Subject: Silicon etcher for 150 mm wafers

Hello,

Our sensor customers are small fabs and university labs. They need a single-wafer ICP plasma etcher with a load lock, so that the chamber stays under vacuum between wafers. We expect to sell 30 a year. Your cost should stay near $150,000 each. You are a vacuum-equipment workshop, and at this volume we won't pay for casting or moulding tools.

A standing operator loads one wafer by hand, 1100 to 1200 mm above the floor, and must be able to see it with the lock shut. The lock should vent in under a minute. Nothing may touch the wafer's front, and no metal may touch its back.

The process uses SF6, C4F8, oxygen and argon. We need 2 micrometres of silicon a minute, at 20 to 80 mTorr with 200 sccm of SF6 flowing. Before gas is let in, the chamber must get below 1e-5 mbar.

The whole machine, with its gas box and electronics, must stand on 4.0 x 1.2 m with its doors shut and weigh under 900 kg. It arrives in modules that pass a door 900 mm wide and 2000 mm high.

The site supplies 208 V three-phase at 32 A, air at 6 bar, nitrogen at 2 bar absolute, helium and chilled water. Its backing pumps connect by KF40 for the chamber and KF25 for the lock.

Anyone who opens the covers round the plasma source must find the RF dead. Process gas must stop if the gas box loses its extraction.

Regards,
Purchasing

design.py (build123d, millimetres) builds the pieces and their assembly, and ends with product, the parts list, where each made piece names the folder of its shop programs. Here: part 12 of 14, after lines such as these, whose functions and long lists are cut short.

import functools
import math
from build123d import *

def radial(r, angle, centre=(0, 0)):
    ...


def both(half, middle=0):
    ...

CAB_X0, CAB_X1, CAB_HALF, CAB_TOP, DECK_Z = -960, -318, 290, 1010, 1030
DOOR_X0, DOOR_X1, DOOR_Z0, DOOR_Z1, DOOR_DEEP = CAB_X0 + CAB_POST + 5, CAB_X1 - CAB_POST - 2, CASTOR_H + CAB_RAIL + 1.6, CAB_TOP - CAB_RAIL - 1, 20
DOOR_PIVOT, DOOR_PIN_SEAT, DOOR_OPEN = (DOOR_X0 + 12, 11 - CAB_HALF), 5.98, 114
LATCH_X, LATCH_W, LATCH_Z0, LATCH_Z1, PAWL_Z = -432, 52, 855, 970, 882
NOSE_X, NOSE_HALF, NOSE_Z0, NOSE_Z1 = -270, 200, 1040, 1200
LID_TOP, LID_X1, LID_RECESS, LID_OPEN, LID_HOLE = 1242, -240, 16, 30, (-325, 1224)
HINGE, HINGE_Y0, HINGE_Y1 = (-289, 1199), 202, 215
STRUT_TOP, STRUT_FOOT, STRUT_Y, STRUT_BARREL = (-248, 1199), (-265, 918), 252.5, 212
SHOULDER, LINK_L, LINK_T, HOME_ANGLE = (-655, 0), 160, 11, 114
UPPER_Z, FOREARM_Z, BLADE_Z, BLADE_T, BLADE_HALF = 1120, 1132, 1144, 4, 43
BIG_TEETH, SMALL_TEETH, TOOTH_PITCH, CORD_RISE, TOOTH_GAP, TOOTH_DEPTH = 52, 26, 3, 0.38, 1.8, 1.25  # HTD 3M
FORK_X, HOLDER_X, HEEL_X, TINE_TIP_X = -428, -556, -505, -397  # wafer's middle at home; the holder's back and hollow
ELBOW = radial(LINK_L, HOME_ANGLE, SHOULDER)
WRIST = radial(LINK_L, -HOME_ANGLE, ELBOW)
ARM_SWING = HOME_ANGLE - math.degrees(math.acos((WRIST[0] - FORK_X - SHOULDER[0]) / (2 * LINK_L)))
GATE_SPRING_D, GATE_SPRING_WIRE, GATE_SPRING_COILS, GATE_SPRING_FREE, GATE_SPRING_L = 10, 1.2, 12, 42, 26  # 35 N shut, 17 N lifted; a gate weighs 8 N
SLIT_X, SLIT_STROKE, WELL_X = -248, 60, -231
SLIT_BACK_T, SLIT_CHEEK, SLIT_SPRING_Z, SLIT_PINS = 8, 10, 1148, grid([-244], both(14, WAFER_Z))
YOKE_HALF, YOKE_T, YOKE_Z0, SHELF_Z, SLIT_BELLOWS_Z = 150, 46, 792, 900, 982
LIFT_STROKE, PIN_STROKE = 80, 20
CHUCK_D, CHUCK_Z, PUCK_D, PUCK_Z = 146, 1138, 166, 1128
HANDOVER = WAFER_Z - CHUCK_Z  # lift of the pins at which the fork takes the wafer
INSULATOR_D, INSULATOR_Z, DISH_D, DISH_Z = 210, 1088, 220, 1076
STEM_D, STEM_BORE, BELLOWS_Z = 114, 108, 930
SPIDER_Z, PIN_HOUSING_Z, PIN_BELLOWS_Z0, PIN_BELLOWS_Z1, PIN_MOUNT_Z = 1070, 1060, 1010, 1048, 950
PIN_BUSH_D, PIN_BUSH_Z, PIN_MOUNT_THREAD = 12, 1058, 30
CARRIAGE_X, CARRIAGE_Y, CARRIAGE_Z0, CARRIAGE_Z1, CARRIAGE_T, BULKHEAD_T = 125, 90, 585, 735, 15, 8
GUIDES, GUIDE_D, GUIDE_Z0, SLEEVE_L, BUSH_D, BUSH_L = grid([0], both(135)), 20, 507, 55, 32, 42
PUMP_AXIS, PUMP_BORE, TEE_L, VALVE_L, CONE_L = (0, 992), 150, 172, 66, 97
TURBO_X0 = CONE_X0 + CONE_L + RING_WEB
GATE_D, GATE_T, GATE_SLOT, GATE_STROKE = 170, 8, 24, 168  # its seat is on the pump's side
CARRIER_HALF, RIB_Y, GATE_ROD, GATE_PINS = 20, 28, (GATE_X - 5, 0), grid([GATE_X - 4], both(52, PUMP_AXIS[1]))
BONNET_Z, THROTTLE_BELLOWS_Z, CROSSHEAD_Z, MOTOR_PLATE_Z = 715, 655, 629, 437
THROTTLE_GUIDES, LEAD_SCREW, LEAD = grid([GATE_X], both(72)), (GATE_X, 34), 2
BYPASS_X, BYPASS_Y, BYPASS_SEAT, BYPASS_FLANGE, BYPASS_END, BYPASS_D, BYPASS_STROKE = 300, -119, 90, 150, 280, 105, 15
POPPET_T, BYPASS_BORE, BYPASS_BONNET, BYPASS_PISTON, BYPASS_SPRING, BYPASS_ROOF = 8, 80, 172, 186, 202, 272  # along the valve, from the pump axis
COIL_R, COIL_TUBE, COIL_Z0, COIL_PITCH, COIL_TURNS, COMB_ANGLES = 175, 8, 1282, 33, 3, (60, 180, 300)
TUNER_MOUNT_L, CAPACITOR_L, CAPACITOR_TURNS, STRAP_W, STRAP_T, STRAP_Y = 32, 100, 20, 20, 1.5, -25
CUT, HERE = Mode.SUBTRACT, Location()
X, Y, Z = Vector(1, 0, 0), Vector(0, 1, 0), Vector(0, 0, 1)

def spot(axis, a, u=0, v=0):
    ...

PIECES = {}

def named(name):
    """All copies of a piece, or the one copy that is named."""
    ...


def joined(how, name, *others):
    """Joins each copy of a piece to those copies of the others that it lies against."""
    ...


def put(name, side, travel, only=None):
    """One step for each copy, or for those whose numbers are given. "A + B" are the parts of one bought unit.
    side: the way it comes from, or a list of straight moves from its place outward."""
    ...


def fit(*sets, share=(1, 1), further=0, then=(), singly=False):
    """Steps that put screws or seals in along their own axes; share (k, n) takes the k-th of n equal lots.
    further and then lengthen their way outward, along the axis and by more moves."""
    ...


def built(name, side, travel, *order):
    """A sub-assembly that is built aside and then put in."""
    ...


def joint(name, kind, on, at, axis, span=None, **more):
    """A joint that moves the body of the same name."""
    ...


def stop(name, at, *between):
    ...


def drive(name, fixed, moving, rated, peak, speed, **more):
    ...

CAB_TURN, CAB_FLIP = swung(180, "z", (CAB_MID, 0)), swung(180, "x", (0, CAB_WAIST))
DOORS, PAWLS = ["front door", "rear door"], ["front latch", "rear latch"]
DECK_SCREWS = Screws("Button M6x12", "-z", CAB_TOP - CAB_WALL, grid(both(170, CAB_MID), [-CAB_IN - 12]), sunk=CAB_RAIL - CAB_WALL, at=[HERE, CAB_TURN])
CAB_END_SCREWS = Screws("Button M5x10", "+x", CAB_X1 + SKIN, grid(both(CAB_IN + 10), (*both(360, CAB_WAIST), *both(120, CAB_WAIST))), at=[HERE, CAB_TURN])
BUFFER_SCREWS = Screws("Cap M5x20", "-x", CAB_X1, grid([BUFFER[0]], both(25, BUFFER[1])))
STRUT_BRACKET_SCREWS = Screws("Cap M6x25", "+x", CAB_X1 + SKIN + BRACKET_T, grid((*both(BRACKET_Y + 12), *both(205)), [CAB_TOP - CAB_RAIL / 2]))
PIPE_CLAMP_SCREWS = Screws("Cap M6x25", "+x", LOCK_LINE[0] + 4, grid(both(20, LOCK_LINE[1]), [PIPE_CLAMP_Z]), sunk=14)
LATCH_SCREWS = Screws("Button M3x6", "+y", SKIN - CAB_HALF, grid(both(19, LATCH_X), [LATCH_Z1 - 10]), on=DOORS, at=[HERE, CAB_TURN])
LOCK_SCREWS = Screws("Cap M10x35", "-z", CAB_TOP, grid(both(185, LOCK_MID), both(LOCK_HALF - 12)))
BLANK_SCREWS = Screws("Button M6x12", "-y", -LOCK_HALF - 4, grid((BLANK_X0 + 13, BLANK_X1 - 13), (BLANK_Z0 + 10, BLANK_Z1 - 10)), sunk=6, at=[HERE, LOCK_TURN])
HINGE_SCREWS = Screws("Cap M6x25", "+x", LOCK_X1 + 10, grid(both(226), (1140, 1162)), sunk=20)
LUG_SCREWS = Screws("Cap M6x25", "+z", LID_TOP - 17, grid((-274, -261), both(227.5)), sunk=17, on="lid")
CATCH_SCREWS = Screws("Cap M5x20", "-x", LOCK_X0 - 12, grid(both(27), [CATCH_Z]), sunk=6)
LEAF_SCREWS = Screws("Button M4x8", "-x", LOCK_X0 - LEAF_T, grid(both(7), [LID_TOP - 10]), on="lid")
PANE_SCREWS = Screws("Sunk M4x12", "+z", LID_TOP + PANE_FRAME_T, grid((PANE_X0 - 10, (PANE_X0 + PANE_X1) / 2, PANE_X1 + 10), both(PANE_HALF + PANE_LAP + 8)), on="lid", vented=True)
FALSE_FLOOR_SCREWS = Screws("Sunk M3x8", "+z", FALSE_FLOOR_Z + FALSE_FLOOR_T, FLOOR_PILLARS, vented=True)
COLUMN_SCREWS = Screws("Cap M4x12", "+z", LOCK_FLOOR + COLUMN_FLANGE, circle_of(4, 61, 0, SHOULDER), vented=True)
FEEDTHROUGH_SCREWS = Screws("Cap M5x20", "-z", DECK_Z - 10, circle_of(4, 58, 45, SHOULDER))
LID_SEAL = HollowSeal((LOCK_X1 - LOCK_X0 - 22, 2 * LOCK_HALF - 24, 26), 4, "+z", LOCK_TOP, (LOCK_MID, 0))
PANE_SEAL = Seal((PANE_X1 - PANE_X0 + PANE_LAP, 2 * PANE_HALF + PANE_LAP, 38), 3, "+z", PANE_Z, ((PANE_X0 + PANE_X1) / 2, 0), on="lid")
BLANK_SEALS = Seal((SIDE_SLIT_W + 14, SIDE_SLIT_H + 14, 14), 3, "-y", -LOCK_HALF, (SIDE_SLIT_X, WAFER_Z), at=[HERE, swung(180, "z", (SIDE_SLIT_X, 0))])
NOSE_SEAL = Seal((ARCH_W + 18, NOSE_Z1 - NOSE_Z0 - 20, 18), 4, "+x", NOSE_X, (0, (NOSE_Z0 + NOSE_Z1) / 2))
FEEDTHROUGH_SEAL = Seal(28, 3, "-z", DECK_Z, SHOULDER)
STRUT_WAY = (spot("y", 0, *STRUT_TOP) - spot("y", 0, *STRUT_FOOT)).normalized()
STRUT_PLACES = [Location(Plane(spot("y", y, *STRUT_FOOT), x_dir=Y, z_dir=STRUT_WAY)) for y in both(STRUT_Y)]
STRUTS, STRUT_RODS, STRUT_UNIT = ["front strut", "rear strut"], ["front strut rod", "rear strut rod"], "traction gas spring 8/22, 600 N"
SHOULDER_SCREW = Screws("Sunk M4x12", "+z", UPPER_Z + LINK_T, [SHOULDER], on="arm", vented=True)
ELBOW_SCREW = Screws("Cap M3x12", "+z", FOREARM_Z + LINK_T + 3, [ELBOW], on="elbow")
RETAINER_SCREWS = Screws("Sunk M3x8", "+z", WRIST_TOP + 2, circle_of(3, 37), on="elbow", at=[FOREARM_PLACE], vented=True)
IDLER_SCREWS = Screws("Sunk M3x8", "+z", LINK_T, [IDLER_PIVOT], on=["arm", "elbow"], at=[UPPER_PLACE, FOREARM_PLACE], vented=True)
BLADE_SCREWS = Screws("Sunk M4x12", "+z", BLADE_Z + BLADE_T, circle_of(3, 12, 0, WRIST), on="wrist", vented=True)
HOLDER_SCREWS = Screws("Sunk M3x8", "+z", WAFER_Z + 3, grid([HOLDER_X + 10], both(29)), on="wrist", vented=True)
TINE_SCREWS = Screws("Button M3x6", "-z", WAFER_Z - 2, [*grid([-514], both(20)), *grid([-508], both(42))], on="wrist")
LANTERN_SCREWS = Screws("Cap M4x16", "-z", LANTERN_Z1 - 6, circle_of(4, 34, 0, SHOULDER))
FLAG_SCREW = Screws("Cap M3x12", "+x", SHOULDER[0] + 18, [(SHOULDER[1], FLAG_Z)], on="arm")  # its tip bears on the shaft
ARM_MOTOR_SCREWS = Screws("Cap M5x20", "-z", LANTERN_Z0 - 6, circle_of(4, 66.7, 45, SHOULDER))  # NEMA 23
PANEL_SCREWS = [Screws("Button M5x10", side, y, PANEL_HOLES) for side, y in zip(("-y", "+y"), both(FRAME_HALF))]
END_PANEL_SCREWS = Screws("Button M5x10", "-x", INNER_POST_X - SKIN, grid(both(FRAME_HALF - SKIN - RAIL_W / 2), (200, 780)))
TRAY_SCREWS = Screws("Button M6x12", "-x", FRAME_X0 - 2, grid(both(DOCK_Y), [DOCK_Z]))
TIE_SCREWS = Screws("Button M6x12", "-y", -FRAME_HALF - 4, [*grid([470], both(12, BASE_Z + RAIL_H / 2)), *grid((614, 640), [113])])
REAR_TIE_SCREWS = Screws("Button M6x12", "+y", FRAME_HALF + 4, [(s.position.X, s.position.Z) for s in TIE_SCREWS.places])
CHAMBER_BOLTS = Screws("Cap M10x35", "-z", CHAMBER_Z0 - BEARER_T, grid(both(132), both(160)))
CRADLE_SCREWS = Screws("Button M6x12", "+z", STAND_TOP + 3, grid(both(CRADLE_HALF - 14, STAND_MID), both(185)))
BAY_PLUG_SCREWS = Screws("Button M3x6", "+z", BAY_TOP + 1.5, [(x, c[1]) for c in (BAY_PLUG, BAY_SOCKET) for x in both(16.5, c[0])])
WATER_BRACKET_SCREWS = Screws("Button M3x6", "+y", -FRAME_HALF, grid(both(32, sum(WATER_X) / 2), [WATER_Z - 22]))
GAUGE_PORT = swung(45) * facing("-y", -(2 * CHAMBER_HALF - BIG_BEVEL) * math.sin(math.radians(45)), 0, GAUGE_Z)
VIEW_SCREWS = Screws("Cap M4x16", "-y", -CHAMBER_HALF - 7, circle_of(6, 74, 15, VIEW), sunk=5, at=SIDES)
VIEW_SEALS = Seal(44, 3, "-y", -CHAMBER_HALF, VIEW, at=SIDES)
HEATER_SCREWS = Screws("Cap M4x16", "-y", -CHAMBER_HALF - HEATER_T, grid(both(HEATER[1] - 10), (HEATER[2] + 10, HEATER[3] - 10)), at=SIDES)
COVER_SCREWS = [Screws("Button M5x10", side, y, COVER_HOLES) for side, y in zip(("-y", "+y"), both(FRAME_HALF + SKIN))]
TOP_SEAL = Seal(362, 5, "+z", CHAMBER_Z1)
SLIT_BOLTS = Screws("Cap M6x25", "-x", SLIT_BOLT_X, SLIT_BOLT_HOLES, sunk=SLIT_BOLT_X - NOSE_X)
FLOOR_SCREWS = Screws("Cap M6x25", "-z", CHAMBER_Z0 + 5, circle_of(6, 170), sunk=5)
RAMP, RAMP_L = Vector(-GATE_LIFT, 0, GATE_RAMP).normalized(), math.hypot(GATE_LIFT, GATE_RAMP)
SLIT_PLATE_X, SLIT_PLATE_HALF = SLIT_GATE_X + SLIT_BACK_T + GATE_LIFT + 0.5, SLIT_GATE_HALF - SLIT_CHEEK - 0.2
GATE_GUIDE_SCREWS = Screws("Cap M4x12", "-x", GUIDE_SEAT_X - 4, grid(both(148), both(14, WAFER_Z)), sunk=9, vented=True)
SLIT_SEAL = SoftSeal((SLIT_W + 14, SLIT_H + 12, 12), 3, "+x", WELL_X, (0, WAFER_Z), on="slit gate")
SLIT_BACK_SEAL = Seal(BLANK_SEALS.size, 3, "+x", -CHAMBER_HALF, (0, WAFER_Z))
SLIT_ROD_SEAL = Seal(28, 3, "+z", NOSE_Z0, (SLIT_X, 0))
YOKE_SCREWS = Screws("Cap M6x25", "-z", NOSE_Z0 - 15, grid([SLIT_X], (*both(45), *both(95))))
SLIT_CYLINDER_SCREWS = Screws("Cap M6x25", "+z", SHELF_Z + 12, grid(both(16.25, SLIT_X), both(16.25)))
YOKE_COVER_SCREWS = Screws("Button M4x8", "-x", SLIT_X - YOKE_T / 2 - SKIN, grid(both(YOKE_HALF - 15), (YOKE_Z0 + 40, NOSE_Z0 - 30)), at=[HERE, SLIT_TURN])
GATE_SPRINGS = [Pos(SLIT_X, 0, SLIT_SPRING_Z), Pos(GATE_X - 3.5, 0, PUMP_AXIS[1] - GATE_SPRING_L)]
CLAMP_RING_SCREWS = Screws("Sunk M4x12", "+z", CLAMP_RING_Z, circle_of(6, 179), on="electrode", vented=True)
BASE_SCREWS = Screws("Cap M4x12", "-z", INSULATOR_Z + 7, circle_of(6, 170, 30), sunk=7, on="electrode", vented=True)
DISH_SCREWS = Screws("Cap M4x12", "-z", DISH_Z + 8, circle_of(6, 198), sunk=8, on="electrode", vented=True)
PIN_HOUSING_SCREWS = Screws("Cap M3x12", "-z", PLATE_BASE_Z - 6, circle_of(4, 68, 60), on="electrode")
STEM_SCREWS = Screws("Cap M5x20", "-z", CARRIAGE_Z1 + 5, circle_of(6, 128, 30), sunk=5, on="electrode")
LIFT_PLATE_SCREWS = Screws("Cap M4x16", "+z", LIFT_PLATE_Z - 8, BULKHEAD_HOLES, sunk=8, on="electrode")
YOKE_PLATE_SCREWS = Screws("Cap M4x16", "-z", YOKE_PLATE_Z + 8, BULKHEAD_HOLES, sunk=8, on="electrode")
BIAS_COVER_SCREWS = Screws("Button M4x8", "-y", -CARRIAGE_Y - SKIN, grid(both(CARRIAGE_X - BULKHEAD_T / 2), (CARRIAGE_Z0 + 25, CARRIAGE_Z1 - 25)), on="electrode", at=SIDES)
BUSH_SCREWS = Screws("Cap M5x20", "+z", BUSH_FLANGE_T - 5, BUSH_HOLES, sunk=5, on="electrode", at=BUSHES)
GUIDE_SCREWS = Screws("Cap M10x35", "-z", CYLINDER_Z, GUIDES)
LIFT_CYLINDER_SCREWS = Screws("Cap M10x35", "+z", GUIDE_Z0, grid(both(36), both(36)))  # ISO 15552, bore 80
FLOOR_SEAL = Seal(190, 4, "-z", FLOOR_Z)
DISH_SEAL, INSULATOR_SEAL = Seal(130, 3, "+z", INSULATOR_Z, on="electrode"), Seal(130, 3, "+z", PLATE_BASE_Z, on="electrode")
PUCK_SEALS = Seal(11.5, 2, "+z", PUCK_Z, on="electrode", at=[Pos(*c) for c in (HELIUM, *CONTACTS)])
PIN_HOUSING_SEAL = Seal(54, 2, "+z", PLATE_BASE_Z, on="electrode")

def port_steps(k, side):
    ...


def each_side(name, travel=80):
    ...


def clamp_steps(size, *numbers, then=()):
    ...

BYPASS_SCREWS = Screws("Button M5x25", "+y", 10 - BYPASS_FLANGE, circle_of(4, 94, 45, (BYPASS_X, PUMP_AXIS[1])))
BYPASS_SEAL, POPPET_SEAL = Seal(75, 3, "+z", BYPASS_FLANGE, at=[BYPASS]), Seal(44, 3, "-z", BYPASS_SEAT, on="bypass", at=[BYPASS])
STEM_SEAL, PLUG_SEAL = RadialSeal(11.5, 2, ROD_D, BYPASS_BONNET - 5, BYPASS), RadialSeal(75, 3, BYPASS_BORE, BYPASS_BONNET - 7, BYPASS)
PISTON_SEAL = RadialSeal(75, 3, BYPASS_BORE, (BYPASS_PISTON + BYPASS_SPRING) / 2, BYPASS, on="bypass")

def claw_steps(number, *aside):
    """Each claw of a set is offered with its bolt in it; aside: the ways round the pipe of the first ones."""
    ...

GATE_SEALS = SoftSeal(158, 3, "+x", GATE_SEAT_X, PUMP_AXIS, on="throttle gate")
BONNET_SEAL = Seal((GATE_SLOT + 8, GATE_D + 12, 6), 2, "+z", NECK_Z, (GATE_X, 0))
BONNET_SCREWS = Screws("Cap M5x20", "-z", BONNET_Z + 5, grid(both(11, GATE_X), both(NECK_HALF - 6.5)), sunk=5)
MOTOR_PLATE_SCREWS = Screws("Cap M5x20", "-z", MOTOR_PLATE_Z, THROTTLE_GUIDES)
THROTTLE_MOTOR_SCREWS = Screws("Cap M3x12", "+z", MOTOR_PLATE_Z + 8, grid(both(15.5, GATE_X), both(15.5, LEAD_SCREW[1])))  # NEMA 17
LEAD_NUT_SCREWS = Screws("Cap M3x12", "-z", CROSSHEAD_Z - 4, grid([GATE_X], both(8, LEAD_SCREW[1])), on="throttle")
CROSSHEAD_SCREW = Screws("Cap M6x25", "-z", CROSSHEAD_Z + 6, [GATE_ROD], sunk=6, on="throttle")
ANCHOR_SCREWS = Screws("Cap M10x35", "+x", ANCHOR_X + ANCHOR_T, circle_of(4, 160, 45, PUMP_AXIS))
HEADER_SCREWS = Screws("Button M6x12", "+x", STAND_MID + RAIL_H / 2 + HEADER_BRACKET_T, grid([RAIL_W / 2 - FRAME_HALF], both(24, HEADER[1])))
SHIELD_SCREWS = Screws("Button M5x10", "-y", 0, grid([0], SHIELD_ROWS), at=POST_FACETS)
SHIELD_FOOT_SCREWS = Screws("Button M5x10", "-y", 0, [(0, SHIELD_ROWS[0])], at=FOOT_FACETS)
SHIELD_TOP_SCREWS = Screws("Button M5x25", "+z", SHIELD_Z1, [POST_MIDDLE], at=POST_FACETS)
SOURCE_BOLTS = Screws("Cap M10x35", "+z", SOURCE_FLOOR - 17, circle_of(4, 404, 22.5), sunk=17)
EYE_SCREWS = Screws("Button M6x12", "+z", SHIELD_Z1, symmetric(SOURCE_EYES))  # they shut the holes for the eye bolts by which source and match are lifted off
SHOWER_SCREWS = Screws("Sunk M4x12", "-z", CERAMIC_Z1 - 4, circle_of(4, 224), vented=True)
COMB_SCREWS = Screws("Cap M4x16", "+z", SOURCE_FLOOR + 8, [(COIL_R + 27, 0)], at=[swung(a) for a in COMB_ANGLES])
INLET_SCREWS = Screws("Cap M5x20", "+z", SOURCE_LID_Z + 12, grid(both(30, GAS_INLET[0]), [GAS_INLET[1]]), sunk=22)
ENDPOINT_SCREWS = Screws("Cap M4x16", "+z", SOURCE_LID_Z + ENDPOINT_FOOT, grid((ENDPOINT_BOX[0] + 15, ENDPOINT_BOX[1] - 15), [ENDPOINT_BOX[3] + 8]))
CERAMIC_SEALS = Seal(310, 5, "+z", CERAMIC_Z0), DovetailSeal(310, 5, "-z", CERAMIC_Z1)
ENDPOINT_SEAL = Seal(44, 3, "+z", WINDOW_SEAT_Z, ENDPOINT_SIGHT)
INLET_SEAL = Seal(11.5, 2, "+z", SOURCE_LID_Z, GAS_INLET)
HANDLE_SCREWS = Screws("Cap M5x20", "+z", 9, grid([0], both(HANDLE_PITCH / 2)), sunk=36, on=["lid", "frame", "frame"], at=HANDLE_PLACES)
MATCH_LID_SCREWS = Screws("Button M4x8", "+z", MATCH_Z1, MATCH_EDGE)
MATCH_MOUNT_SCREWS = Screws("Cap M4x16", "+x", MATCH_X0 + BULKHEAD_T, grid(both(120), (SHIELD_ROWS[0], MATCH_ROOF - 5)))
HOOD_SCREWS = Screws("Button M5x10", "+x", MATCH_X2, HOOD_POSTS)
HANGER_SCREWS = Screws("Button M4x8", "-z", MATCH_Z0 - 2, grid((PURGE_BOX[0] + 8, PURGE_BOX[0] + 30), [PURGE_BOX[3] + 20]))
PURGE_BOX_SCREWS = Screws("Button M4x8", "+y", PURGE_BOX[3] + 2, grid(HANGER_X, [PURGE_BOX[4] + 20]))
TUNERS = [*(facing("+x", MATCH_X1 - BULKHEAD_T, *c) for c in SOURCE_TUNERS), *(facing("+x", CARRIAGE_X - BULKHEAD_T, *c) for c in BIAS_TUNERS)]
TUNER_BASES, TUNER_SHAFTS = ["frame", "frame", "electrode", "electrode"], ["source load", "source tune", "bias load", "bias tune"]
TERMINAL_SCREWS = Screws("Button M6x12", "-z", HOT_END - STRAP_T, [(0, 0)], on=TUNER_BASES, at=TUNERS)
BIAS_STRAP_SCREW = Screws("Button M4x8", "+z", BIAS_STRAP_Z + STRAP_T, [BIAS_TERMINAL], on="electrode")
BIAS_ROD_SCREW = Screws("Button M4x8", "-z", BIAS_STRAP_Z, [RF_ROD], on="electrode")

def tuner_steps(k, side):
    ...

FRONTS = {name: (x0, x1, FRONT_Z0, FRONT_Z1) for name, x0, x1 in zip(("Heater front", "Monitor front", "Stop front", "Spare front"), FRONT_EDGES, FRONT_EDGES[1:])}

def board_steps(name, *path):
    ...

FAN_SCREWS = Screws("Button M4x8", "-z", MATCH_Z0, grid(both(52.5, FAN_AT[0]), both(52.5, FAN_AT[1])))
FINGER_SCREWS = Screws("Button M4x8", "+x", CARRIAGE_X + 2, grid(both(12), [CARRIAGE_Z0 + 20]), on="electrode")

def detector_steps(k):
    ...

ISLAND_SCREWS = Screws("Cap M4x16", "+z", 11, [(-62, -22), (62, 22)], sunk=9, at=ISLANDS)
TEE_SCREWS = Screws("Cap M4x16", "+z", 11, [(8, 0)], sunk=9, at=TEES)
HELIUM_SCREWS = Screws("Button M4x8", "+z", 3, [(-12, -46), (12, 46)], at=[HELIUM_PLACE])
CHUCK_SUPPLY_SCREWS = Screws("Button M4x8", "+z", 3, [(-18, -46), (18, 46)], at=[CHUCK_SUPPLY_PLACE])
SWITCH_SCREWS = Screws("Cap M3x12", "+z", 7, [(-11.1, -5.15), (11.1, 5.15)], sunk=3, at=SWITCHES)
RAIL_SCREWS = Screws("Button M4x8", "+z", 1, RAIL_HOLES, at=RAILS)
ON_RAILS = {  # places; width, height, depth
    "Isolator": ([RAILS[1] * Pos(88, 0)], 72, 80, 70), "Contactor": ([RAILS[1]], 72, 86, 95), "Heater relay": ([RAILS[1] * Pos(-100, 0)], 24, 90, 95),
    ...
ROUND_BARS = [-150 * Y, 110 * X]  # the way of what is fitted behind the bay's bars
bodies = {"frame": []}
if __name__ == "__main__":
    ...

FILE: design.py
    for line in PIECES.values():
        for copy, body in zip(line.names, line.bodies):
            bodies.setdefault(body, []).append(copy)

    joins = [
        # Lock cabinet: MIG fillets
        *joined("weld", "Cabinet post", "Cabinet sill", "Cabinet cross rail", "Foot pad", "Gear plate"),
        *joined("weld", "Castor bearer", "Cabinet sill"), *joined("weld", "Panel tab", "Cabinet sill"),
        *joined("weld", "Door stile", "Cabinet door"), *joined("press", "Dowel pin", "Cabinet sill"),
        # Lock and arm
        *joined("press", "Hinge bush", "Hinge lug"), *joined("press", "Dowel pin", "Catch block"), *joined("glue", "Lid sensor", "Lock body"),
        *joined("clamp", "Arm coupling", "Feedthrough shaft", "Arm motor shaft"),
        *joined("press", "Elbow post", "Upper arm", "Elbow bearing outer"), *joined("press", "Elbow drum", "Elbow bearing inner"),
        *joined("press", "Wrist bearing outer", "Forearm"), *joined("press", "Wrist bearing inner", "Wrist drum"),
        # Process frame, pump stand and cradle: MIG fillets
        *joined("weld", "Base rail", "Cross rail", "Rail cap", "Main post", "Inner post", "Gusset", "Foot pad", "Bay wall", "Tube guide"),
        *joined("weld", "Main post", "Cross rail", "Post cap", "Top rail", "Gusset", "Bay wall", "Bay top"),
        *joined("weld", "Top rail", "Inner post", "Chamber bearer"),
        *joined("weld", "Cross rail", "Foot pad"), *joined("weld", "Panel tab", "Gusset"), *joined("weld", "Bay top", "Bay wall"),
        *joined("weld", "Stand rail", "Cross rail", "Rail cap", "Stand post", "Gusset", "Foot pad", "Stand top"), *joined("weld", "Stand post", "Gusset"),
        *joined("weld", "Pump anchor", "Stand top"), *joined("weld", "Cradle cheek", "Cradle end", "Cradle saddle"),
        *joined("crimp", "Water tube", "Water union", "Water reducer", "Flow switch"),  # a nut swages each ferrule, and can be undone
        # Chamber, slit valve and electrode: TIG from the vacuum side, and one furnace braze
        *joined("rests", "Liner", "Chamber"), *joined("weld", "Valve bellows", "Slit bellows flange"),
        *joined("braze", "Cooling plate", "Cooling base"), *joined("weld", "Stem", "Dish", "Stem flange"), *joined("weld", "Electrode bellows", "Floor flange"),
        *joined("weld", "Pin housing", "Pin bellows"), *joined("press", "Pin bush", "Pin housing"), *joined("glue", "Lift pin", "Pin spider"),  # vacuum epoxy
        *joined("rests", "Skirt", "Insulator"),
        *joined("glue", "Chuck pole", "Puck"), *joined("glue", "Puck face", "Puck", "Chuck pole"),  # a fired glaze joint
        *joined("press", "Stop sleeve", "Guide shaft"), *joined("weld", "Rod collar", "Slit rod", "Gate rod"), *joined("clamp", "Reed switch", "Slit cylinder", "Lift cylinder", "Pin cylinder"),
        # Pump line: TIG from inside; the valve's body is brazed in the furnace
        *joined("weld", "Tee tube", "Flange ISO160", "Bypass body"), ["Tee tube-1", "Flange KF25-7", "weld"], *joined("weld", "Bypass neck", "Bypass body"),
        *joined("weld", "Valve bellows", "Bypass bonnet"),
        # The seals that travel are bonded into their grooves
        *[[ring, f"{gate}-1", "glue"] for seals, gate in ((SLIT_SEAL, "Slit gate"), (GATE_SEALS, "Throttle gate"), (POPPET_SEAL, "Bypass poppet")) for ring in seals.names],
        *joined("weld", "Cone", "Flange ISO160", "Flange ISO200"), ["Valve half-1", "Valve half-2", "braze"], *joined("braze", "Neck flange", "Valve half"),
        *joined("weld", "Throttle bellows", "Bonnet"), *joined("press", "Rod bush", "Bonnet"), *joined("press", "Gate pin", "Slit gate", "Throttle gate"),
        *joined("rests", "Rod bush", "Throttle motor plate"), *joined("weld", "Flange KF25", "Bypass pipe", "Lock foreline", "Bypass neck", "Header reducer"), *joined("weld", "Foreline drop", "Flange KF40"),
        *joined("weld", "Foreline bellows", "Foreline drop", "Flange KF40"),
        *joined("weld", "Foreline header", "Flange KF40", "Header branch", "Header reducer", "Header bracket"),
        *joined("clamp", "Clamp KF25", "Port stub"), *[[f"Clamp KF25-{k}", f"Flange KF25-{n}", "clamp"] for k, n in ((3, 7), (4, 5), (5, 6), (6, 3))],
        *[[f"Clamp KF40-{k}", flange, "clamp"] for k, flange in enumerate(("Flange KF40-1", "Flange KF40-2", "Header branch-1", "Foreline elbow-1"), 1)],
        # RF joints: silver solder
        *joined("solder", "Source coil", "Coil strap"), *joined("solder", "Bias link", "Bias coil"),
        *joined("solder", "Source feed", "RF jack", "Coil strap"), *joined("solder", "Bias feed", "RF jack", "Bias link"), *joined("solder", "Current transformer", "Detector board"),
        *joined("crimp", "Purge tube", "Purge valve", "Purge controller"), *joined("crimp", "Coil elbow", "Source coil"),  # a nut swages each ferrule, and can be undone
        *joined("clamp", "Tuner coupling", "Tuner motor shaft", "Capacitor shaft", "Tune capacitor shaft"),
        # Source match: TIG fillets inside
        *[j for side in ("Match side", "Match rear") for j in joined("weld", side, "Match frame", "Match bulkhead", "Match floor")], *joined("weld", "Match floor", "Match frame", "Match bulkhead"),
        # Racks and gas box: MIG, stitched
        *joined("weld", "Rack side", "Rack cap", "Rack upright"), *joined("weld", "Rack cap", "Rack outrigger", "Foot pad"),
        *[j for name in FRONTS for j in joined("snap", name, "Heater controller", "Leak monitor", "Rocker")], *joined("snap", "Timer front", "Hour meter"), *joined("snap", "Pressure panel", "Pressure controller"),
        *joined("snap", "Mains panel", "Lamp button", "Rocker"), *joined("snap", "Distribution panel", "Lamp button", "Rocker"), *joined("snap", "Connector panel", "Signal socket"),
        *joined("weld", "Gas box side", "Gas box shelf", "Gas bulkhead", "Gas gear plate", "Stick panel"), ["Gas box side-1", "Gas box side-2", "weld"],
        *[[side, frame, "weld"] for side in named("Gas box side") for frame in (*named("Gas box frame"), *named("Gas box head"))],
        *joined("weld", "Gas box leg", "Gas box shelf"),
        *joined("press", "Gland", "Inlet tube", "Blanking rod"),  # its nut squeezes a rubber sleeve round the tube
        *joined("crimp", "Gas filter", "Inlet tube"), *joined("weld", "Cart rail", "Cart post", "Cart bearer"),
        # Gear plates and lacing bars: MIG
        *joined("weld", "Service plate", "Cross rail", "Lacing bar"), ["Lock bar-1", "Gear plate-1", "weld"], ["Lock bar-1", "Cabinet cross rail-5", "weld"],
        *joined("weld", "Floor bar", "Cross rail"), *joined("weld", "Riser bar", "Bay top"), *joined("weld", "Rack gear plate", "Rack side"),
        *[["Rack side-2", bar, "weld"] for bar in named("Lacing bar")[2:]], *joined("weld", "Gas box bar", "Gas box shelf", "Gas box side"),
        *[j for name in ON_RAILS for j in joined("snap", name, "Top-hat rail")], *joined("snap", "Grommet", "Bay top", "Gas box shelf", "Motor hood"),
        # Gas lines: orbital welds, those between the modules made on site
        *joined("weld", "Gas manifold", "Gas drop", "Manifold purge tube", "Manifold gland"), ["Manifold gland-5", "Manifold purge tube-1", "weld"],
        ["Gas drop-1", "Gas floor line-1", "weld"], *joined("weld", "Gas union", "Gas floor line", "Gas top line"), *joined("weld", "Gas inlet valve", "Gas top line"),
        *joined("clamp", "Tube clip", "Gas floor line"),
    ]

    joints = [
        joint("lid", "hinge", "frame", spot("y", 0, *HINGE), Y, [0, LID_OPEN], holds_by=["Strut barrel-1", "Strut rod-1"]),
        *[joint(name, "hinge", "frame", place.position, Y) for name, place in zip(STRUTS, STRUT_PLACES)],
        *[joint(name, "slide", on, place.position + STRUT_WAY * (STRUT_BARREL - 15), STRUT_WAY) for name, on, place in zip(STRUT_RODS, STRUTS, STRUT_PLACES)],
        *[joint(door, "hinge", "frame", (turn * Pos(*DOOR_PIVOT, DOOR_Z0)).position, -Z, [0, DOOR_OPEN], after={pawl: 90}, holds_by="hand") for door, pawl, turn in zip(DOORS, PAWLS, (HERE, CAB_TURN))],
        *[joint(pawl, "hinge", door, (turn * Pos(LATCH_X, -CAB_HALF, PAWL_Z)).position, side, [0, 90], holds_by=[f"Door latch-{k}", f"Door knob-{k}"])
          for k, door, pawl, turn, side in zip((1, 2), DOORS, PAWLS, (HERE, CAB_TURN), (Y, -Y))],
        joint("arm", "hinge", "frame", (*SHOULDER, DECK_Z - 30), -Z, [0, ARM_SWING], after={"slit": SLIT_STROKE, "wafer": 0}),
        joint("elbow", "hinge", "arm", (*ELBOW, FOREARM_Z), Z, [0, 2 * ARM_SWING]),
        joint("wrist", "hinge", "elbow", (*WRIST, FOREARM_Z + 7), -Z, [0, ARM_SWING]),
        joint("slit", "slide", "frame", (SLIT_X, 0, NOSE_Z0 + 9), -Z, [0, SLIT_STROKE]),
        joint("slit gate", "slide", "slit", spot("y", SLIT_PLATE_HALF + 5, *SLIT_PINS[0]), RAMP, [0, RAMP_L]),
        joint("electrode", "slide", "frame", (*GUIDES[0], CARRIAGE_Z1), Z, [0, LIFT_STROKE], after={"wafer": 0}),
        joint("pins", "slide", "electrode", (0, 0, PIN_BUSH_Z + 5), Z, [0, PIN_STROKE], after={"wafer": 0}),
        joint("wafer", "slide", "pins", (0, 0, CHUCK_Z), -X, [0, -FORK_X], after={"slit": SLIT_STROKE, "pins": HANDOVER}, loose=True),
        joint("throttle", "slide", "frame", (*THROTTLE_GUIDES[1], CROSSHEAD_Z + 10), -Z, [0, GATE_STROKE]),
        joint("throttle gate", "slide", "throttle", spot("y", 0, *GATE_PINS[0]), RAMP, [0, RAMP_L]),
        joint("throttle screw", "hinge", "frame", (*LEAD_SCREW, MOTOR_PLATE_Z - 20), Z),
        joint("bypass", "slide", "frame", (BYPASS_X, -BYPASS_FLANGE - 20, PUMP_AXIS[1]), -Y, [0, BYPASS_STROKE]),
        joint("rotor", "hinge", "frame", (TURBO_X0 + 250, *PUMP_AXIS), X),
        *[joint(name, "hinge", base, (place * Pos(0, 0, 8)).position, X, both(180 * CAPACITOR_TURNS)) for name, base, place in zip(TUNER_SHAFTS, TUNER_BASES, TUNERS)],
    ]

    stops = [
        stop("front door", 0, "Cabinet door-1", "Panel tab-3"), stop("rear door", 0, "Cabinet door-2", "Panel tab-5"),
        stop("lid", 0, "Lock lid-1", "Lock body-1"), stop("lid", LID_OPEN, "Hinge lug-1", "Hinge block-1"),
        stop("slit", 0, "Slit gate-1", "Slit valve body-1"), stop("slit", SLIT_STROKE, "Slit piston-1", "Slit cylinder-1"),
        stop("electrode", 0, "Ball bush-3", "Stop sleeve-3"), stop("electrode", LIFT_STROKE, "Ball bush-1", "Stop sleeve-1"),
        stop("pins", 0, "Pin spider-1", "Pin housing-1"), stop("pins", PIN_STROKE, "Pin spider-1", "Cooling base-1"),
        stop("throttle", 0, "Throttle gate-1", "Valve half-2"), stop("throttle", GATE_STROKE, "Crosshead-1", "Rod bush-3"),
        stop("slit gate", 0, "Slit gate-1", "Slit valve body-1"), stop("slit gate", RAMP_L, "Gate pin-1", "Slit carrier-1"),
        stop("throttle gate", 0, "Throttle gate-1", "Valve half-2"), stop("throttle gate", RAMP_L, "Gate pin-5", "Gate carrier-1"),
        stop("bypass", 0, "Bypass poppet-1", "Bypass body-1"), stop("bypass", BYPASS_STROKE, "Bypass piston-1", "Bypass cylinder-1"),
    ]

    loops = [
        *[{"between": [rod, "lid"], "at": spot("y", y, *STRUT_TOP), "axis": Y} for rod, y in zip(STRUT_RODS, both(STRUT_Y))],
    ]

    couples = [
        {"follows": "elbow", "drive": "arm", "ratio": BIG_TEETH / SMALL_TEETH, "between": ["Elbow drum-1", "Shoulder column-1"], "belt": "Drive band-1"},
        {"follows": "wrist", "drive": "elbow", "ratio": SMALL_TEETH / BIG_TEETH, "between": ["Wrist drum-1", "Elbow post-1"], "belt": "Drive band-2"},
        {"follows": "throttle screw", "drive": "throttle", "ratio": 360 / LEAD, "between": ["Lead screw-1", "Lead nut-1"], "unit": True},
    ]

    followers = [
        {"joint": "slit gate", "between": ["Slit gate-1", "Slit valve body-1"], "toward": 1},
        {"joint": "throttle gate", "between": ["Throttle gate-1", "Valve half-2"], "toward": 1},
    ]

    springs = [
        *[{"copy": copy, "from": [carrier, place.position], "to": [f"{carrier} gate", place.position + Z * GATE_SPRING_L]}
          for copy, carrier, place in zip(named("Gate spring"), ("slit", "throttle"), GATE_SPRINGS)],
        # The bellows are seals that stretch, each welded at both its ends
        {"copy": "Valve bellows-1", "from": ["slit", (SLIT_X, 0, SLIT_BELLOWS_Z)], "to": ["frame", (SLIT_X, 0, NOSE_Z0 - 6)]},
        {"copy": "Electrode bellows-1", "from": ["frame", (0, 0, BELLOWS_Z)], "to": ["electrode", (0, 0, DISH_Z)]},
        {"copy": "Pin bellows-1", "from": ["pins", (0, 0, PIN_BELLOWS_Z0)], "to": ["electrode", (0, 0, PIN_BELLOWS_Z1)]},
        *[{"copy": copy, "from": ["bypass", (BYPASS_X, -near, PUMP_AXIS[1])], "to": ["frame", (BYPASS_X, -far, PUMP_AXIS[1])]}
          for copy, near, far in (("Valve bellows-2", BYPASS_SEAT + POPPET_T, BYPASS_FLANGE), ("Bypass spring-1", BYPASS_SPRING, BYPASS_ROOF))],
        {"copy": "Throttle bellows-1", "from": ["throttle", (*GATE_ROD, THROTTLE_BELLOWS_Z)], "to": ["frame", (*GATE_ROD, BONNET_Z)]},
    ]

    drives = [
        drive("arm", "Arm motor-1", "Arm motor shaft-1", 6, 12, 60),
        # Cylinders at 6 bar, on the rod's side and the full side
        drive("slit", "Slit cylinder-1", "Slit piston-1", 415, 480, 120), drive("electrode", "Lift cylinder-1", "Lift piston-1", 2720, 3015, 80),
        drive("pins", "Pin cylinder-1", "Pin piston-1", 100, 120, 50),
        drive("bypass", "Bypass cylinder-1", "Bypass piston-1", 2300, 2500, 60),  # less the spring
        drive("throttle", "Throttle motor-1", "Lead screw-1", 550, 770, 40), drive("rotor", "Turbopump-1", "Turbo rotor-1", 0.15, 0.3, 216000),
        *[drive(name, f"Tuner motor-{k}", f"Tuner motor shaft-{k}", 0.4, 1, 720) for k, name in enumerate(TUNER_SHAFTS, 1)],
    ]

    order = [
        # Process frame
        *put("Base rail", "+z", 200), *put("Cross rail", "+z", 100, [1, 2]), *put("Cross rail", "+z", 100, [5]), *put("Rail cap", "+z", 100, range(1, 5)),
        *put("Main post", "+z", 100), *put("Inner post", "+z", 100), *put("Cross rail", "+z", 100, [6]), *put("Top rail", "+z", 100), *put("Post cap", "+z", 50),
        *put("Chamber bearer", "+z", 50), *put("Gusset", "-y", 50, [1, 3]), *put("Gusset", "+y", 50, [2, 4]), *put("Panel tab", "-y", 50, [1]), *put("Panel tab", "+y", 50, [2]),
        *put("Tube guide", "+y", 50), *put("Service plate", "+x", 50), *put("Lacing bar", "+x", 50, [1, 2]), *put("Floor bar", "+z", 30),
        *put("Bay wall", "+x", 300), *put("Bay top", "+z", 100), *put("Riser bar", "+z", 20), *put("Grommet", "+z", 10, [1, 2]),
        *put("Foot pad", "-z", 50, range(1, 9)), *put("Castor", "-z", 50, range(5, 9)), *put("Levelling foot", "-z", 50, range(5, 9)),
        *board_steps("Bay board", 30 * X, *ROUND_BARS), *put("Chuck supply", [15 * X, *ROUND_BARS], 0), *fit(CHUCK_SUPPLY_SCREWS, then=ROUND_BARS),
        *put("Helium controller", [15 * X, *ROUND_BARS], 0), *fit(HELIUM_SCREWS, then=ROUND_BARS), *put("Pilot island", "+x", 120, [1]), *put("Hose tee", "+x", 120, [1, 2]),
        *fit(ISLAND_SCREWS, share=(1, 2), further=100), *fit(TEE_SCREWS, share=(1, 3), further=100), *fit(TEE_SCREWS, share=(2, 3), further=100),
        *put("Top-hat rail", "-x", 20, [1]), *fit(RAIL_SCREWS, share=(1, 4)), *put("Terminal row", "-x", 20, [1]), *put("Earth stud", "-x", 20, [1]),
        *put("Cover switch", "-x", 20, [1, 2]), *fit(SWITCH_SCREWS, share=(1, 3)),
        *[step for k, out in ((5, -Y), (6, Y)) for step in (*put("Cover switch", [-10 * out, 90 * X, 60 * Z, 200 * out], 0, [k]),
                                                            *fit(SWITCH_SCREWS, share=(k, 6), further=70, then=[60 * Z, 200 * out]))],  # in through the bay wall's openings
        # Chamber and electrode
        *put("Chamber", "+z", 400), *fit(CHAMBER_BOLTS),
        *built("electrode set", "+z", 600,
               *put("Dish", "+z", 50), *put("Stem", "-z", 50), *put("Electrode bellows", "-z", 350), *put("Floor flange", "-z", 200), *put("Stem flange", "-z", 50), *fit(FLOOR_SEAL, DISH_SEAL),
               *built("chuck", "+z", 500,
                      *put("Cooling plate", "+z", 50), *put("Cooling base", "-z", 50), *put("Chuck contact", "-z", 50), *put("Chuck fitting", "-z", 50), *put("Helium break", "-z", 50),
                      *built("pin lift", "-z", 100, *put("Pin housing", "+z", 50), *put("Pin bellows", "-z", 50), *put("Pin bush", "+z", 50), *put("Pin rod", "-z", 100),
                             *put("Pin coupler", "-z", 30), *put("Pin cylinder mount", "-z", 120), *put("Pin spider", "+z", 50), *put("Lift pin", "+z", 50), *put("Pin cylinder + Pin piston", "-z", 50), *fit(PIN_HOUSING_SEAL),
                             *put("Small air elbow", "-y", 20, [1, 2]), *put("Reed switch", "+y", 20, [5, 6])),
                      *fit(PIN_HOUSING_SCREWS), *built("basin", "-z", 250, *put("Insulator", "+z", 50), *fit(INSULATOR_SEAL)), *fit(BASE_SCREWS), *put("Bias rod", "-z", 250),
                      *fit(PUCK_SEALS), *put("Chuck foil", "+z", 50),
                      *built("puck set", "+z", 50, *put("Puck", "+z", 50), *put("Chuck pole", "+z", 20), *put("Puck face", "+z", 20)),
                      *put("Clamp ring", "+z", 50), *fit(CLAMP_RING_SCREWS)),
               *fit(DISH_SCREWS, singly=True)),
        *fit(FLOOR_SCREWS), *put("Skirt", "+z", 150), *put("Wafer", "+z", 150), *put("Liner", "+z", 350),
        *built("lift head", "-z", 90, *put("Lift plate", "+z", 50), *put("Ball bush", "+z", 50, [1, 2]), *fit(BUSH_SCREWS, share=(1, 2)),
               *put("Bias bulkhead", "-z", 50), *put("Service bulkhead", "-z", 50), *fit(LIFT_PLATE_SCREWS),
               *put("Service elbow", "-x", 20, range(1, 6)), *put("Earth stud", "+x", 20, [7]), *detector_steps(2), *put("Match socket", "+x", 20, [2, 3]), *put("Chuck socket", "+x", 20)),
        *fit(STEM_SCREWS), *tuner_steps(3, "-y"), *tuner_steps(4, "+y"), *put("RF jack", "+x", 40, [2]),
        *built("bias inductor", "-z", 90, *put("Bias coil", "+z", 50), *put("Bias link", "+x", 50)), *fit(TERMINAL_SCREWS, share=(2, 2)),
        *put("Bias strap", "+y", 300), *fit(BIAS_STRAP_SCREW, BIAS_ROD_SCREW), *put("Bias feed", [-20 * X, -200 * Y], 0),
        *built("lift foot", "-z", 50, *put("Yoke plate", "+z", 50), *put("Ball bush", "-z", 50, [3, 4]), *fit(BUSH_SCREWS, share=(2, 2))), *fit(YOKE_PLATE_SCREWS),
        *put("Bias cover", "-x", 400), *fit(BIAS_COVER_SCREWS), *put("Cable bracket", [5 * X, -60 * Z], 0), *fit(FINGER_SCREWS), *put("Standoff", "-z", 20, [5]),
        *put("Stop sleeve", "-z", 60, [1, 2]), *put("Guide shaft", "-z", 420), *put("Stop sleeve", "-z", 60, [3, 4]),
        *built("lift drive", "-z", 110, *put("Cylinder plate", "+z", 50), *put("Lift cylinder + Lift piston", "-z", 120), *fit(LIFT_CYLINDER_SCREWS)), *fit(GUIDE_SCREWS),
        *put("Large air elbow", "+x", 30), *put("Reed switch", "+y", 20, [3, 4]),
        *fit(VIEW_SEALS), *each_side("Window"), *each_side("Viewport ring"), *fit(VIEW_SCREWS), *each_side("Wall heater"), *fit(HEATER_SCREWS), *put("Wall probe", "+y", 40),
        *put("Vent valve", "+y", 40, [2]), *put("Rough gauge", "+y", 40, [1]), *put("Relief valve", "+y", 40),
        *each_side("Standoff"), *each_side("Long standoff"), *put("Frame end panel", "-x", 100), *fit(END_PANEL_SCREWS),
        # Slit valve
        *built("slit valve", "-x", 100,
               *put("Slit valve body", "+z", 50),
               *built("slit gate set", "-x", 80, *put("Slit carrier", "+z", 50), *put("Gate spring", "+z", 50, [1]), *put("Slit gate", "+z", 70),
                      *put("Gate pin", "-y", 30, [1, 2]), *put("Gate pin", "+y", 30, [3, 4]), *fit(SLIT_SEAL)),
               *built("slit stem", "-z", 150, *put("Slit rod", "+z", 50), *put("Rod collar", "-z", 50, [1]), *put("Valve bellows", "+z", 200, [1]), *put("Slit bellows flange", "+z", 200), *fit(SLIT_ROD_SEAL)),
               *put("Slit yoke", "-z", 100), *fit(YOKE_SCREWS), *put("Slit cylinder + Slit piston", "-z", 220), *fit(SLIT_CYLINDER_SCREWS), *put("Air elbow", "-y", 20), *put("Reed switch", "+y", 20, [1, 2]),
               *put("Slit pilot valve", "-z", 50), *put("Yoke cover", "-x", 50, [1]), *put("Yoke cover", "+x", 50, [2]), *fit(YOKE_COVER_SCREWS, SLIT_BACK_SEAL)),
        *fit(SLIT_BOLTS), *put("Gate guide", "-x", 80), *fit(GATE_GUIDE_SCREWS),
        # Pump line
        *built("tee", [4 * X, 300 * Z], 0,
               *put("Tee tube", "+z", 50), *put("Flange ISO160", "-x", 50, [1]), *put("Flange ISO160", "+x", 50, [2]), *put("Flange KF25", "+z", 50, [7]), *put("Bypass body", "-y", 50),
               *put("Bypass neck", "-z", 50), *put("Flange KF25", "-z", 50, [5]), *fit(BYPASS_SEAL),
               *built("poppet set", "-y", 100, *put("Bypass poppet", "+y", 50), *put("Valve bellows", "-y", 130, [2]), *put("Bypass bonnet", "-y", 80),
                      *fit(POPPET_SEAL), *fit(STEM_SEAL, PLUG_SEAL, further=50, singly=True), *put("Bypass piston", "-y", 40), *fit(PISTON_SEAL, further=20)),
               *put("Bypass spring", "-y", 20), *put("Bypass cylinder", "-y", 140), *fit(BYPASS_SCREWS, singly=True), *put("Small air elbow", "-z", 20, [3]), *put("Ring ISO160", "-x", 30, [1])),
        *claw_steps(0), *put("Ring ISO160", "+x", 30, [2]),
        *built("throttle valve", [3 * X, 750 * Z], 0,
               *put("Valve half", "-x", 50, [1]), *put("Valve half", "+x", 50, [2]), *put("Neck flange", "-z", 30),
               *built("throttle insert", "-z", 400, *put("Bonnet", "+z", 50), *put("Throttle bellows", "-z", 50), *put("Rod bush", "+z", 30, [1]), *put("Gate rod", "-z", 300), *put("Rod collar", "-z", 30, [2]), *fit(BONNET_SEAL),
                      *put("Gate carrier", "+z", 50), *put("Gate spring", "+x", 30, [2]), *put("Throttle gate", "+x", 50), *put("Gate pin", "-y", 30, [5, 6]), *put("Gate pin", "+y", 30, [7, 8]), *fit(GATE_SEALS)),
               *fit(BONNET_SCREWS), *put("Crosshead", "-z", 50), *fit(CROSSHEAD_SCREW), *put("Lead nut", "-z", 50), *fit(LEAD_NUT_SCREWS), *put("Throttle guide", "-z", 120), *put("Rod bush", "-z", 40, [2, 3]),
               *put("Throttle motor plate", "-z", 50), *fit(MOTOR_PLATE_SCREWS), *put("Throttle motor + Lead screw", "-z", 260), *fit(THROTTLE_MOTOR_SCREWS), *put("Home sensor", "-z", 40, [2])),
        *claw_steps(1, 30 * Y, 100 * Y), *put("Ring ISO160", "+x", 30, [3]),
        *put("Ring KF25", "+z", 30, [3]), *put("Penning gauge", "+z", 150), *port_steps(2, Plane(GAUGE_PORT).z_dir), *put("Process gauge", Plane(GAUGE_PORT).z_dir, 100),
        *put("Air union", "+z", 20), *put("Bay plug", "+z", 20), *put("Bay socket", "+z", 20), *fit(BAY_PLUG_SCREWS),
        *put("Ring KF25", "-z", 30, [4]),
        *built("bypass line", [-20 * Z, -60 * Y, -180 * X, -200 * Y], 0, *put("Bypass pipe", "+z", 50), *put("Flange KF25", "+z", 50, [1]), *put("Flange KF25", "+x", 50, [2])),
        *clamp_steps(25, 2, 3), *clamp_steps(25, 4, then=[-100 * Z, 55 * X]), *put("Ring KF25", "+x", 200, [5]), *put("Bay skirt", "+x", 300),
        *built("pump stand", "+x", 500,
               *put("Stand rail", "+z", 100, [1, 2]), *put("Cross rail", "+z", 100, [3, 4]), *put("Stand post", "+z", 100), *put("Stand rail", "+z", 100, [3, 4]), *put("Cross rail", "+z", 100, [7, 8]),
               *put("Rail cap", "-z", 100, range(5, 9)), *put("Rail cap", "+z", 100, range(9, 13)), *put("Gusset", "-y", 50, range(5, 13, 2)), *put("Gusset", "+y", 50, range(6, 13, 2)),
               *put("Stand top", "+z", 50), *put("Pump anchor", "+z", 50), *put("Foot pad", "-z", 50, range(13, 21)), *put("Anchor foot", "-z", 50),
               *put("Castor", "-z", 50, range(9, 13)), *put("Levelling foot", "-z", 50, [9, 10]),
               *built("cradle", "+z", 300, *put("Cradle saddle", "+z", 50), *put("Cradle end", "+z", 100), *each_side("Cradle cheek")), *fit(CRADLE_SCREWS),
               *built("pump set", [-35 * X, 600 * Z], 0, *put("Cone", "+z", 50), *put("Flange ISO160", "-x", 50, [3]), *put("Flange ISO200", "+x", 50), *put("Ring ISO200", "+x", 30),
                      *put("Turbopump + Turbo rotor", "+x", 50), *put("Claw bolt", "-x", 60), *put("Claw nut", "+x", 40), *put("Purge valve", "+z", 50), *put("Ring KF40", "-z", 60, [1])),
               *fit(ANCHOR_SCREWS), *put("Service elbow", "+x", 20, [7, 8]),
               *built("drop", "-z", 100, *put("Foreline drop", "+z", 50), *put("Flange KF40", "+z", 50, [1]), *put("Foreline bellows", "-z", 50), *put("Flange KF40", "-z", 50, [2])),
               *clamp_steps(40, 1, then=[-100 * Z])),
        *each_side("Tie plate"), *fit(TIE_SCREWS, REAR_TIE_SCREWS),
        *claw_steps(2), *put("Ring KF40", "-z", 30, [2]), *put("Foreline elbow", "-z", 30), *clamp_steps(40, 2), *put("Ring KF40", "+x", 30, [4]),
        *built("header", "+x", 600, *put("Foreline header", "+z", 50), *put("Header reducer", "-x", 50), *put("Flange KF25", "-x", 50, [6]), *put("Header branch", "+y", 50), *put("Flange KF40", "+x", 50, [3]),
               *put("Header bracket", "-y", 50), *put("Ring KF40", "+y", 30, [3]), *put("Foreline valve", "+y", 30), *clamp_steps(40, 3)),
        *clamp_steps(40, 4), *clamp_steps(25, 5, then=[100 * Y, 100 * Z]), *fit(HEADER_SCREWS), *put("Rough gauge", "+y", 40, [2]),
        # Source and its match
        *fit(TOP_SEAL), *put("Source base", "+z", 100), *fit(SOURCE_BOLTS, CERAMIC_SEALS[0]), *put("Source cylinder", "+z", 100),
        *built("antenna", "+z", 250, *put("Source coil", "+z", 50), *put("Coil strap", "+x", 50),
               *[step for k, place in enumerate(PIECES["Coil elbow"].moves, 1) for step in put("Coil elbow", Plane(place).z_dir, 15, [k])]),
        *[step for k, angle in enumerate(COMB_ANGLES, 1) for step in put("Coil comb", Vector(*radial(1, angle)), 100, [k])], *fit(COMB_SCREWS),
        *put("Shield post", "+z", 250), *[step for k, place in enumerate(PIECES["Shield switch"].moves, 1) for step in put("Shield switch", [20 * Plane(place).z_dir, 200 * Z], 0, [k])],
        *built("shield roof", "+z", 50, *put("Shield top", "+z", 50), *put("Source thermostat", "-z", 20)), *fit(SHIELD_TOP_SCREWS, EYE_SCREWS),
        *built("source lid set", "+z", 80, *put("Source lid", "+z", 50), *fit(CERAMIC_SEALS[1], INLET_SEAL), *put("Shower plate", "-z", 50), *fit(SHOWER_SCREWS)),
        *put("Sprung lid screw", "+z", 30), *put("Gas inlet valve", "+z", 50), *fit(ENDPOINT_SEAL), *put("Window", "+z", 20, [3]), *put("Endpoint unit", "+z", 50), *put("Handle", "+z", 50, [2, 3]),
        *fit(INLET_SCREWS, ENDPOINT_SCREWS), *fit(HANDLE_SCREWS, share=(2, 3)), *fit(HANDLE_SCREWS, share=(3, 3)),

        *put("Shield nose", "-x", 200), *put("Shield side", "-y", 100), *put("Shield side mirrored", "+y", 100), *fit(SHIELD_SCREWS, SHIELD_FOOT_SCREWS),
        *built("match", "+x", 400, *put("Match frame", "+z", 50), *put("Match side", "-y", 50), *put("Match rear", "+y", 50), *put("Match bulkhead", "+x", 50), *put("Match floor", "-z", 50),
               *put("RF jack", "+x", 40, [1]), *detector_steps(1), *put("Source feed", "-x", 50), *tuner_steps(1, "+z"), *tuner_steps(2, "+z"),
               *put("Match socket", "+x", 20, [1]), *put("Match socket", "+y", 20, [4]), *put("Cover switch", "-x", 20, [3]), *fit(SWITCH_SCREWS, share=(3, 6)),
               *put("Match fan", [-88 * Y, 220 * Z], 0), *fit(FAN_SCREWS), *put("Service elbow", "+y", 20, [6]), *put("Coil flow switch", "+y", 20)),
        *fit(MATCH_MOUNT_SCREWS), *fit(TERMINAL_SCREWS, share=(1, 2)), *put("Match lid", "+z", 50), *fit(MATCH_LID_SCREWS),
        *put("Standoff", "+x", 50, [3, 4]), *put("Motor hood", "+x", 100), *fit(HOOD_SCREWS), *put("Grommet", "+x", 10, [7, 8]),
        *put("Purge hanger", [-5 * Z, 200 * Y], 0), *fit(HANGER_SCREWS), *put("Purge controller", "-y", 200), *fit(PURGE_BOX_SCREWS), *put("Purge tube", "+z", 60),
        # Front panels and water
        *put("Front panel", "-y", 100), *fit(PANEL_SCREWS[0]),
        *built("front cover", "-y", 150, *put("Heater cover", "-y", 50), *put("Water bracket", "-y", 50), *fit(WATER_BRACKET_SCREWS), *put("Water union", "+z", 50), *put("Water tube", "-z", 50)),
        *fit(COVER_SCREWS[0]), *put("Water reducer", "+y", 20), *put("Flow switch", "+y", 20), *put("Cable tray", "-x", 100), *fit(TRAY_SCREWS, then=[100 * Z]),
        # Load lock, built on its cabinet and rolled up to the slit valve
        *built("load lock", "-x", 400,
               *put("Cabinet post", "+z", 1000, [1]), *put("Cabinet sill", "-y", 100, [1]), *put("Cabinet sill", "-y", 100, [3]),
               *put("Cabinet post", "-x", 100, [4]), *put("Cabinet cross rail", "+y", 100), *put("Gear plate", "+y", 100), *put("Cabinet post", "+y", 100, [2]),
               *put("Cabinet post", "+y", 100, [3]), *put("Cabinet sill", "+y", 100, [2]), *put("Cabinet sill", "+y", 100, [4]),
               *put("Panel tab", "-y", 100, [3, 4]), *put("Panel tab", "+y", 100, [5, 6]),
               *put("Castor bearer", "-z", 60), *put("Foot pad", "-z", 60, range(21, 25)), *put("Castor", "-z", 60, range(1, 5)), *put("Levelling foot", "-z", 60, range(1, 5)),
               *put("Lock bar", "+z", 60), *board_steps("Lock board", 30 * X), *put("Hose tee", "+x", 20, [3]), *fit(TEE_SCREWS, share=(3, 3)), *put("Earth stud", "+x", 20, [2]), *put("Door washer", "+z", 20),
               *[step for k, out, back in ((1, "-y", "+y"), (2, "+y", "-y")) for step in built(f"door {k}", out, 80, *put("Cabinet door", out, 50, [k]), *put("Door stile", back, 50, [k]))],
               *put("Dowel pin", "-z", 50, [1, 2]), *put("Dowel pin", "+z", 50, [3, 4]),
               *put("Deck", "+z", 100), *[step for k, inward in ((1, Y), (2, -Y)) for step in fit(DECK_SCREWS, share=(k, 2), further=40, then=[100 * inward, 600 * X])],
               *put("Lock body", "+z", 200), *fit(LOCK_SCREWS, further=40), *fit(FEEDTHROUGH_SEAL),
               *put("Feedthrough + Feedthrough shaft", "-z", 140), *fit(FEEDTHROUGH_SCREWS), *put("Motor lantern", "-z", 60), *fit(LANTERN_SCREWS),
               *put("Arm coupling", "-z", 60), *built("arm drive", "-z", 60, *put("Arm motor + Arm motor shaft", "-z", 60), *put("Arm flag", "+z", 40), *fit(FLAG_SCREW)),
               *fit(ARM_MOTOR_SCREWS, singly=True), *put("Home sensor", "-x", 30, [1]), *put("Lid sensor", "+z", 40),
               *port_steps(1, -Z), *put("Lock pump valve", "-z", 60), *put("Rough gauge", "-z", 60, [3]), *put("Vent valve", "-z", 60, [1]), *clamp_steps(25, 1, then=[-100 * Z]),
               *put("Ring KF25", "-x", 30, [6]),
               *built("lock line", [-3 * X, 90 * Y], 0, *put("Lock foreline", "+z", 50), *put("Flange KF25", "+x", 50, [3]), *put("Flange KF25", "-z", 50, [4])),
               *clamp_steps(25, 6, then=[-100 * Z]), *put("Pipe clamp half", [-60 * Z, -100 * X], 0, [1]), *put("Pipe clamp half", "+x", 60, [2]), *fit(PIPE_CLAMP_SCREWS),
               *put("Shoulder column", "+z", 200), *fit(COLUMN_SCREWS, further=70), *put("Floor pillar", "+z", 200), *put("False floor", "+z", 150), *fit(FALSE_FLOOR_SCREWS),
               *built("arm set", "+z", 150,
                      *put("Upper arm", "+z", 30), *put("Elbow post", "+z", 30), *put("Elbow bearing outer + Elbow bearing inner", "+z", 30),
                      *put("Belt idler", "-z", 30, [1]), *fit(IDLER_SCREWS, share=(1, 2)), *put("Drive band", "-z", 30, [1]), *put("Elbow drum", "-z", 40),
                      *built("forearm set", "+z", 40, *put("Forearm", "+z", 30), *put("Wrist bearing outer + Wrist bearing inner", "+z", 30),
                             *put("Wrist retainer", "+z", 30), *fit(RETAINER_SCREWS),
                             *put("Belt idler", "-z", 30, [2]), *fit(IDLER_SCREWS, share=(2, 2)), *put("Drive band", "-z", 30, [2]), *put("Wrist drum", "-z", 30)),
                      *fit(ELBOW_SCREW)),
               *fit(SHOULDER_SCREW),
               *built("fork", "+z", 150, *put("Blade", "+z", 30), *put("Fork holder", "+z", 30), *fit(HOLDER_SCREWS), *put("Fork tine", "-z", 30), *fit(TINE_SCREWS)),
               *fit(BLADE_SCREWS, BLANK_SEALS, LID_SEAL, NOSE_SEAL), *put("Port blank", "-y", 60, [1]), *put("Port blank", "+y", 60, [2]), *fit(BLANK_SCREWS),
               *built("catch", "-x", 60, *put("Catch block", "-x", 30), *put("Catch roller", "-x", 30), *put("Dowel pin", "+y", 70, [5])), *fit(CATCH_SCREWS),
               *each_side("Door latch + Door knob"), *fit(LATCH_SCREWS, further=70), *put("Door pawl", "+y", 20, [1]), *put("Door pawl", "-y", 20, [2]),
               *built("dock panel", "+x", 80, *put("Cabinet end panel", "+x", 80, [1]), *put("Dock buffer", "+x", 60), *fit(BUFFER_SCREWS)), *put("Cabinet end panel", "-x", 80, [2]), *fit(CAB_END_SCREWS),
               *put("Strut bracket", "+x", 80), *put("Strut bracket mirrored", "+x", 80), *fit(STRUT_BRACKET_SCREWS),
               *put("Hinge block", "+x", 60), *put("Hinge block mirrored", "+x", 60), *fit(HINGE_SCREWS),
               *built("lid set", "+z", 100, *put("Lock lid", "+z", 50), *fit(PANE_SEAL), *put("Lid pane", "+z", 50), *put("Pane frame", "+z", 50), *fit(PANE_SCREWS),
                      *put("Hinge lug", "-z", 50), *fit(LUG_SCREWS),
                      *put("Hinge bush", "-y", 40, [1]), *put("Hinge bush", "+y", 40, [2])),
               *put("Catch leaf", "-x", 40), *fit(LEAF_SCREWS), *put("Handle", "-x", 50, [1]), *fit(HANDLE_SCREWS, share=(1, 3)),
               *put("Shoulder screw", "-y", 60, [1]), *put("Shoulder screw", "+y", 60, [2])),
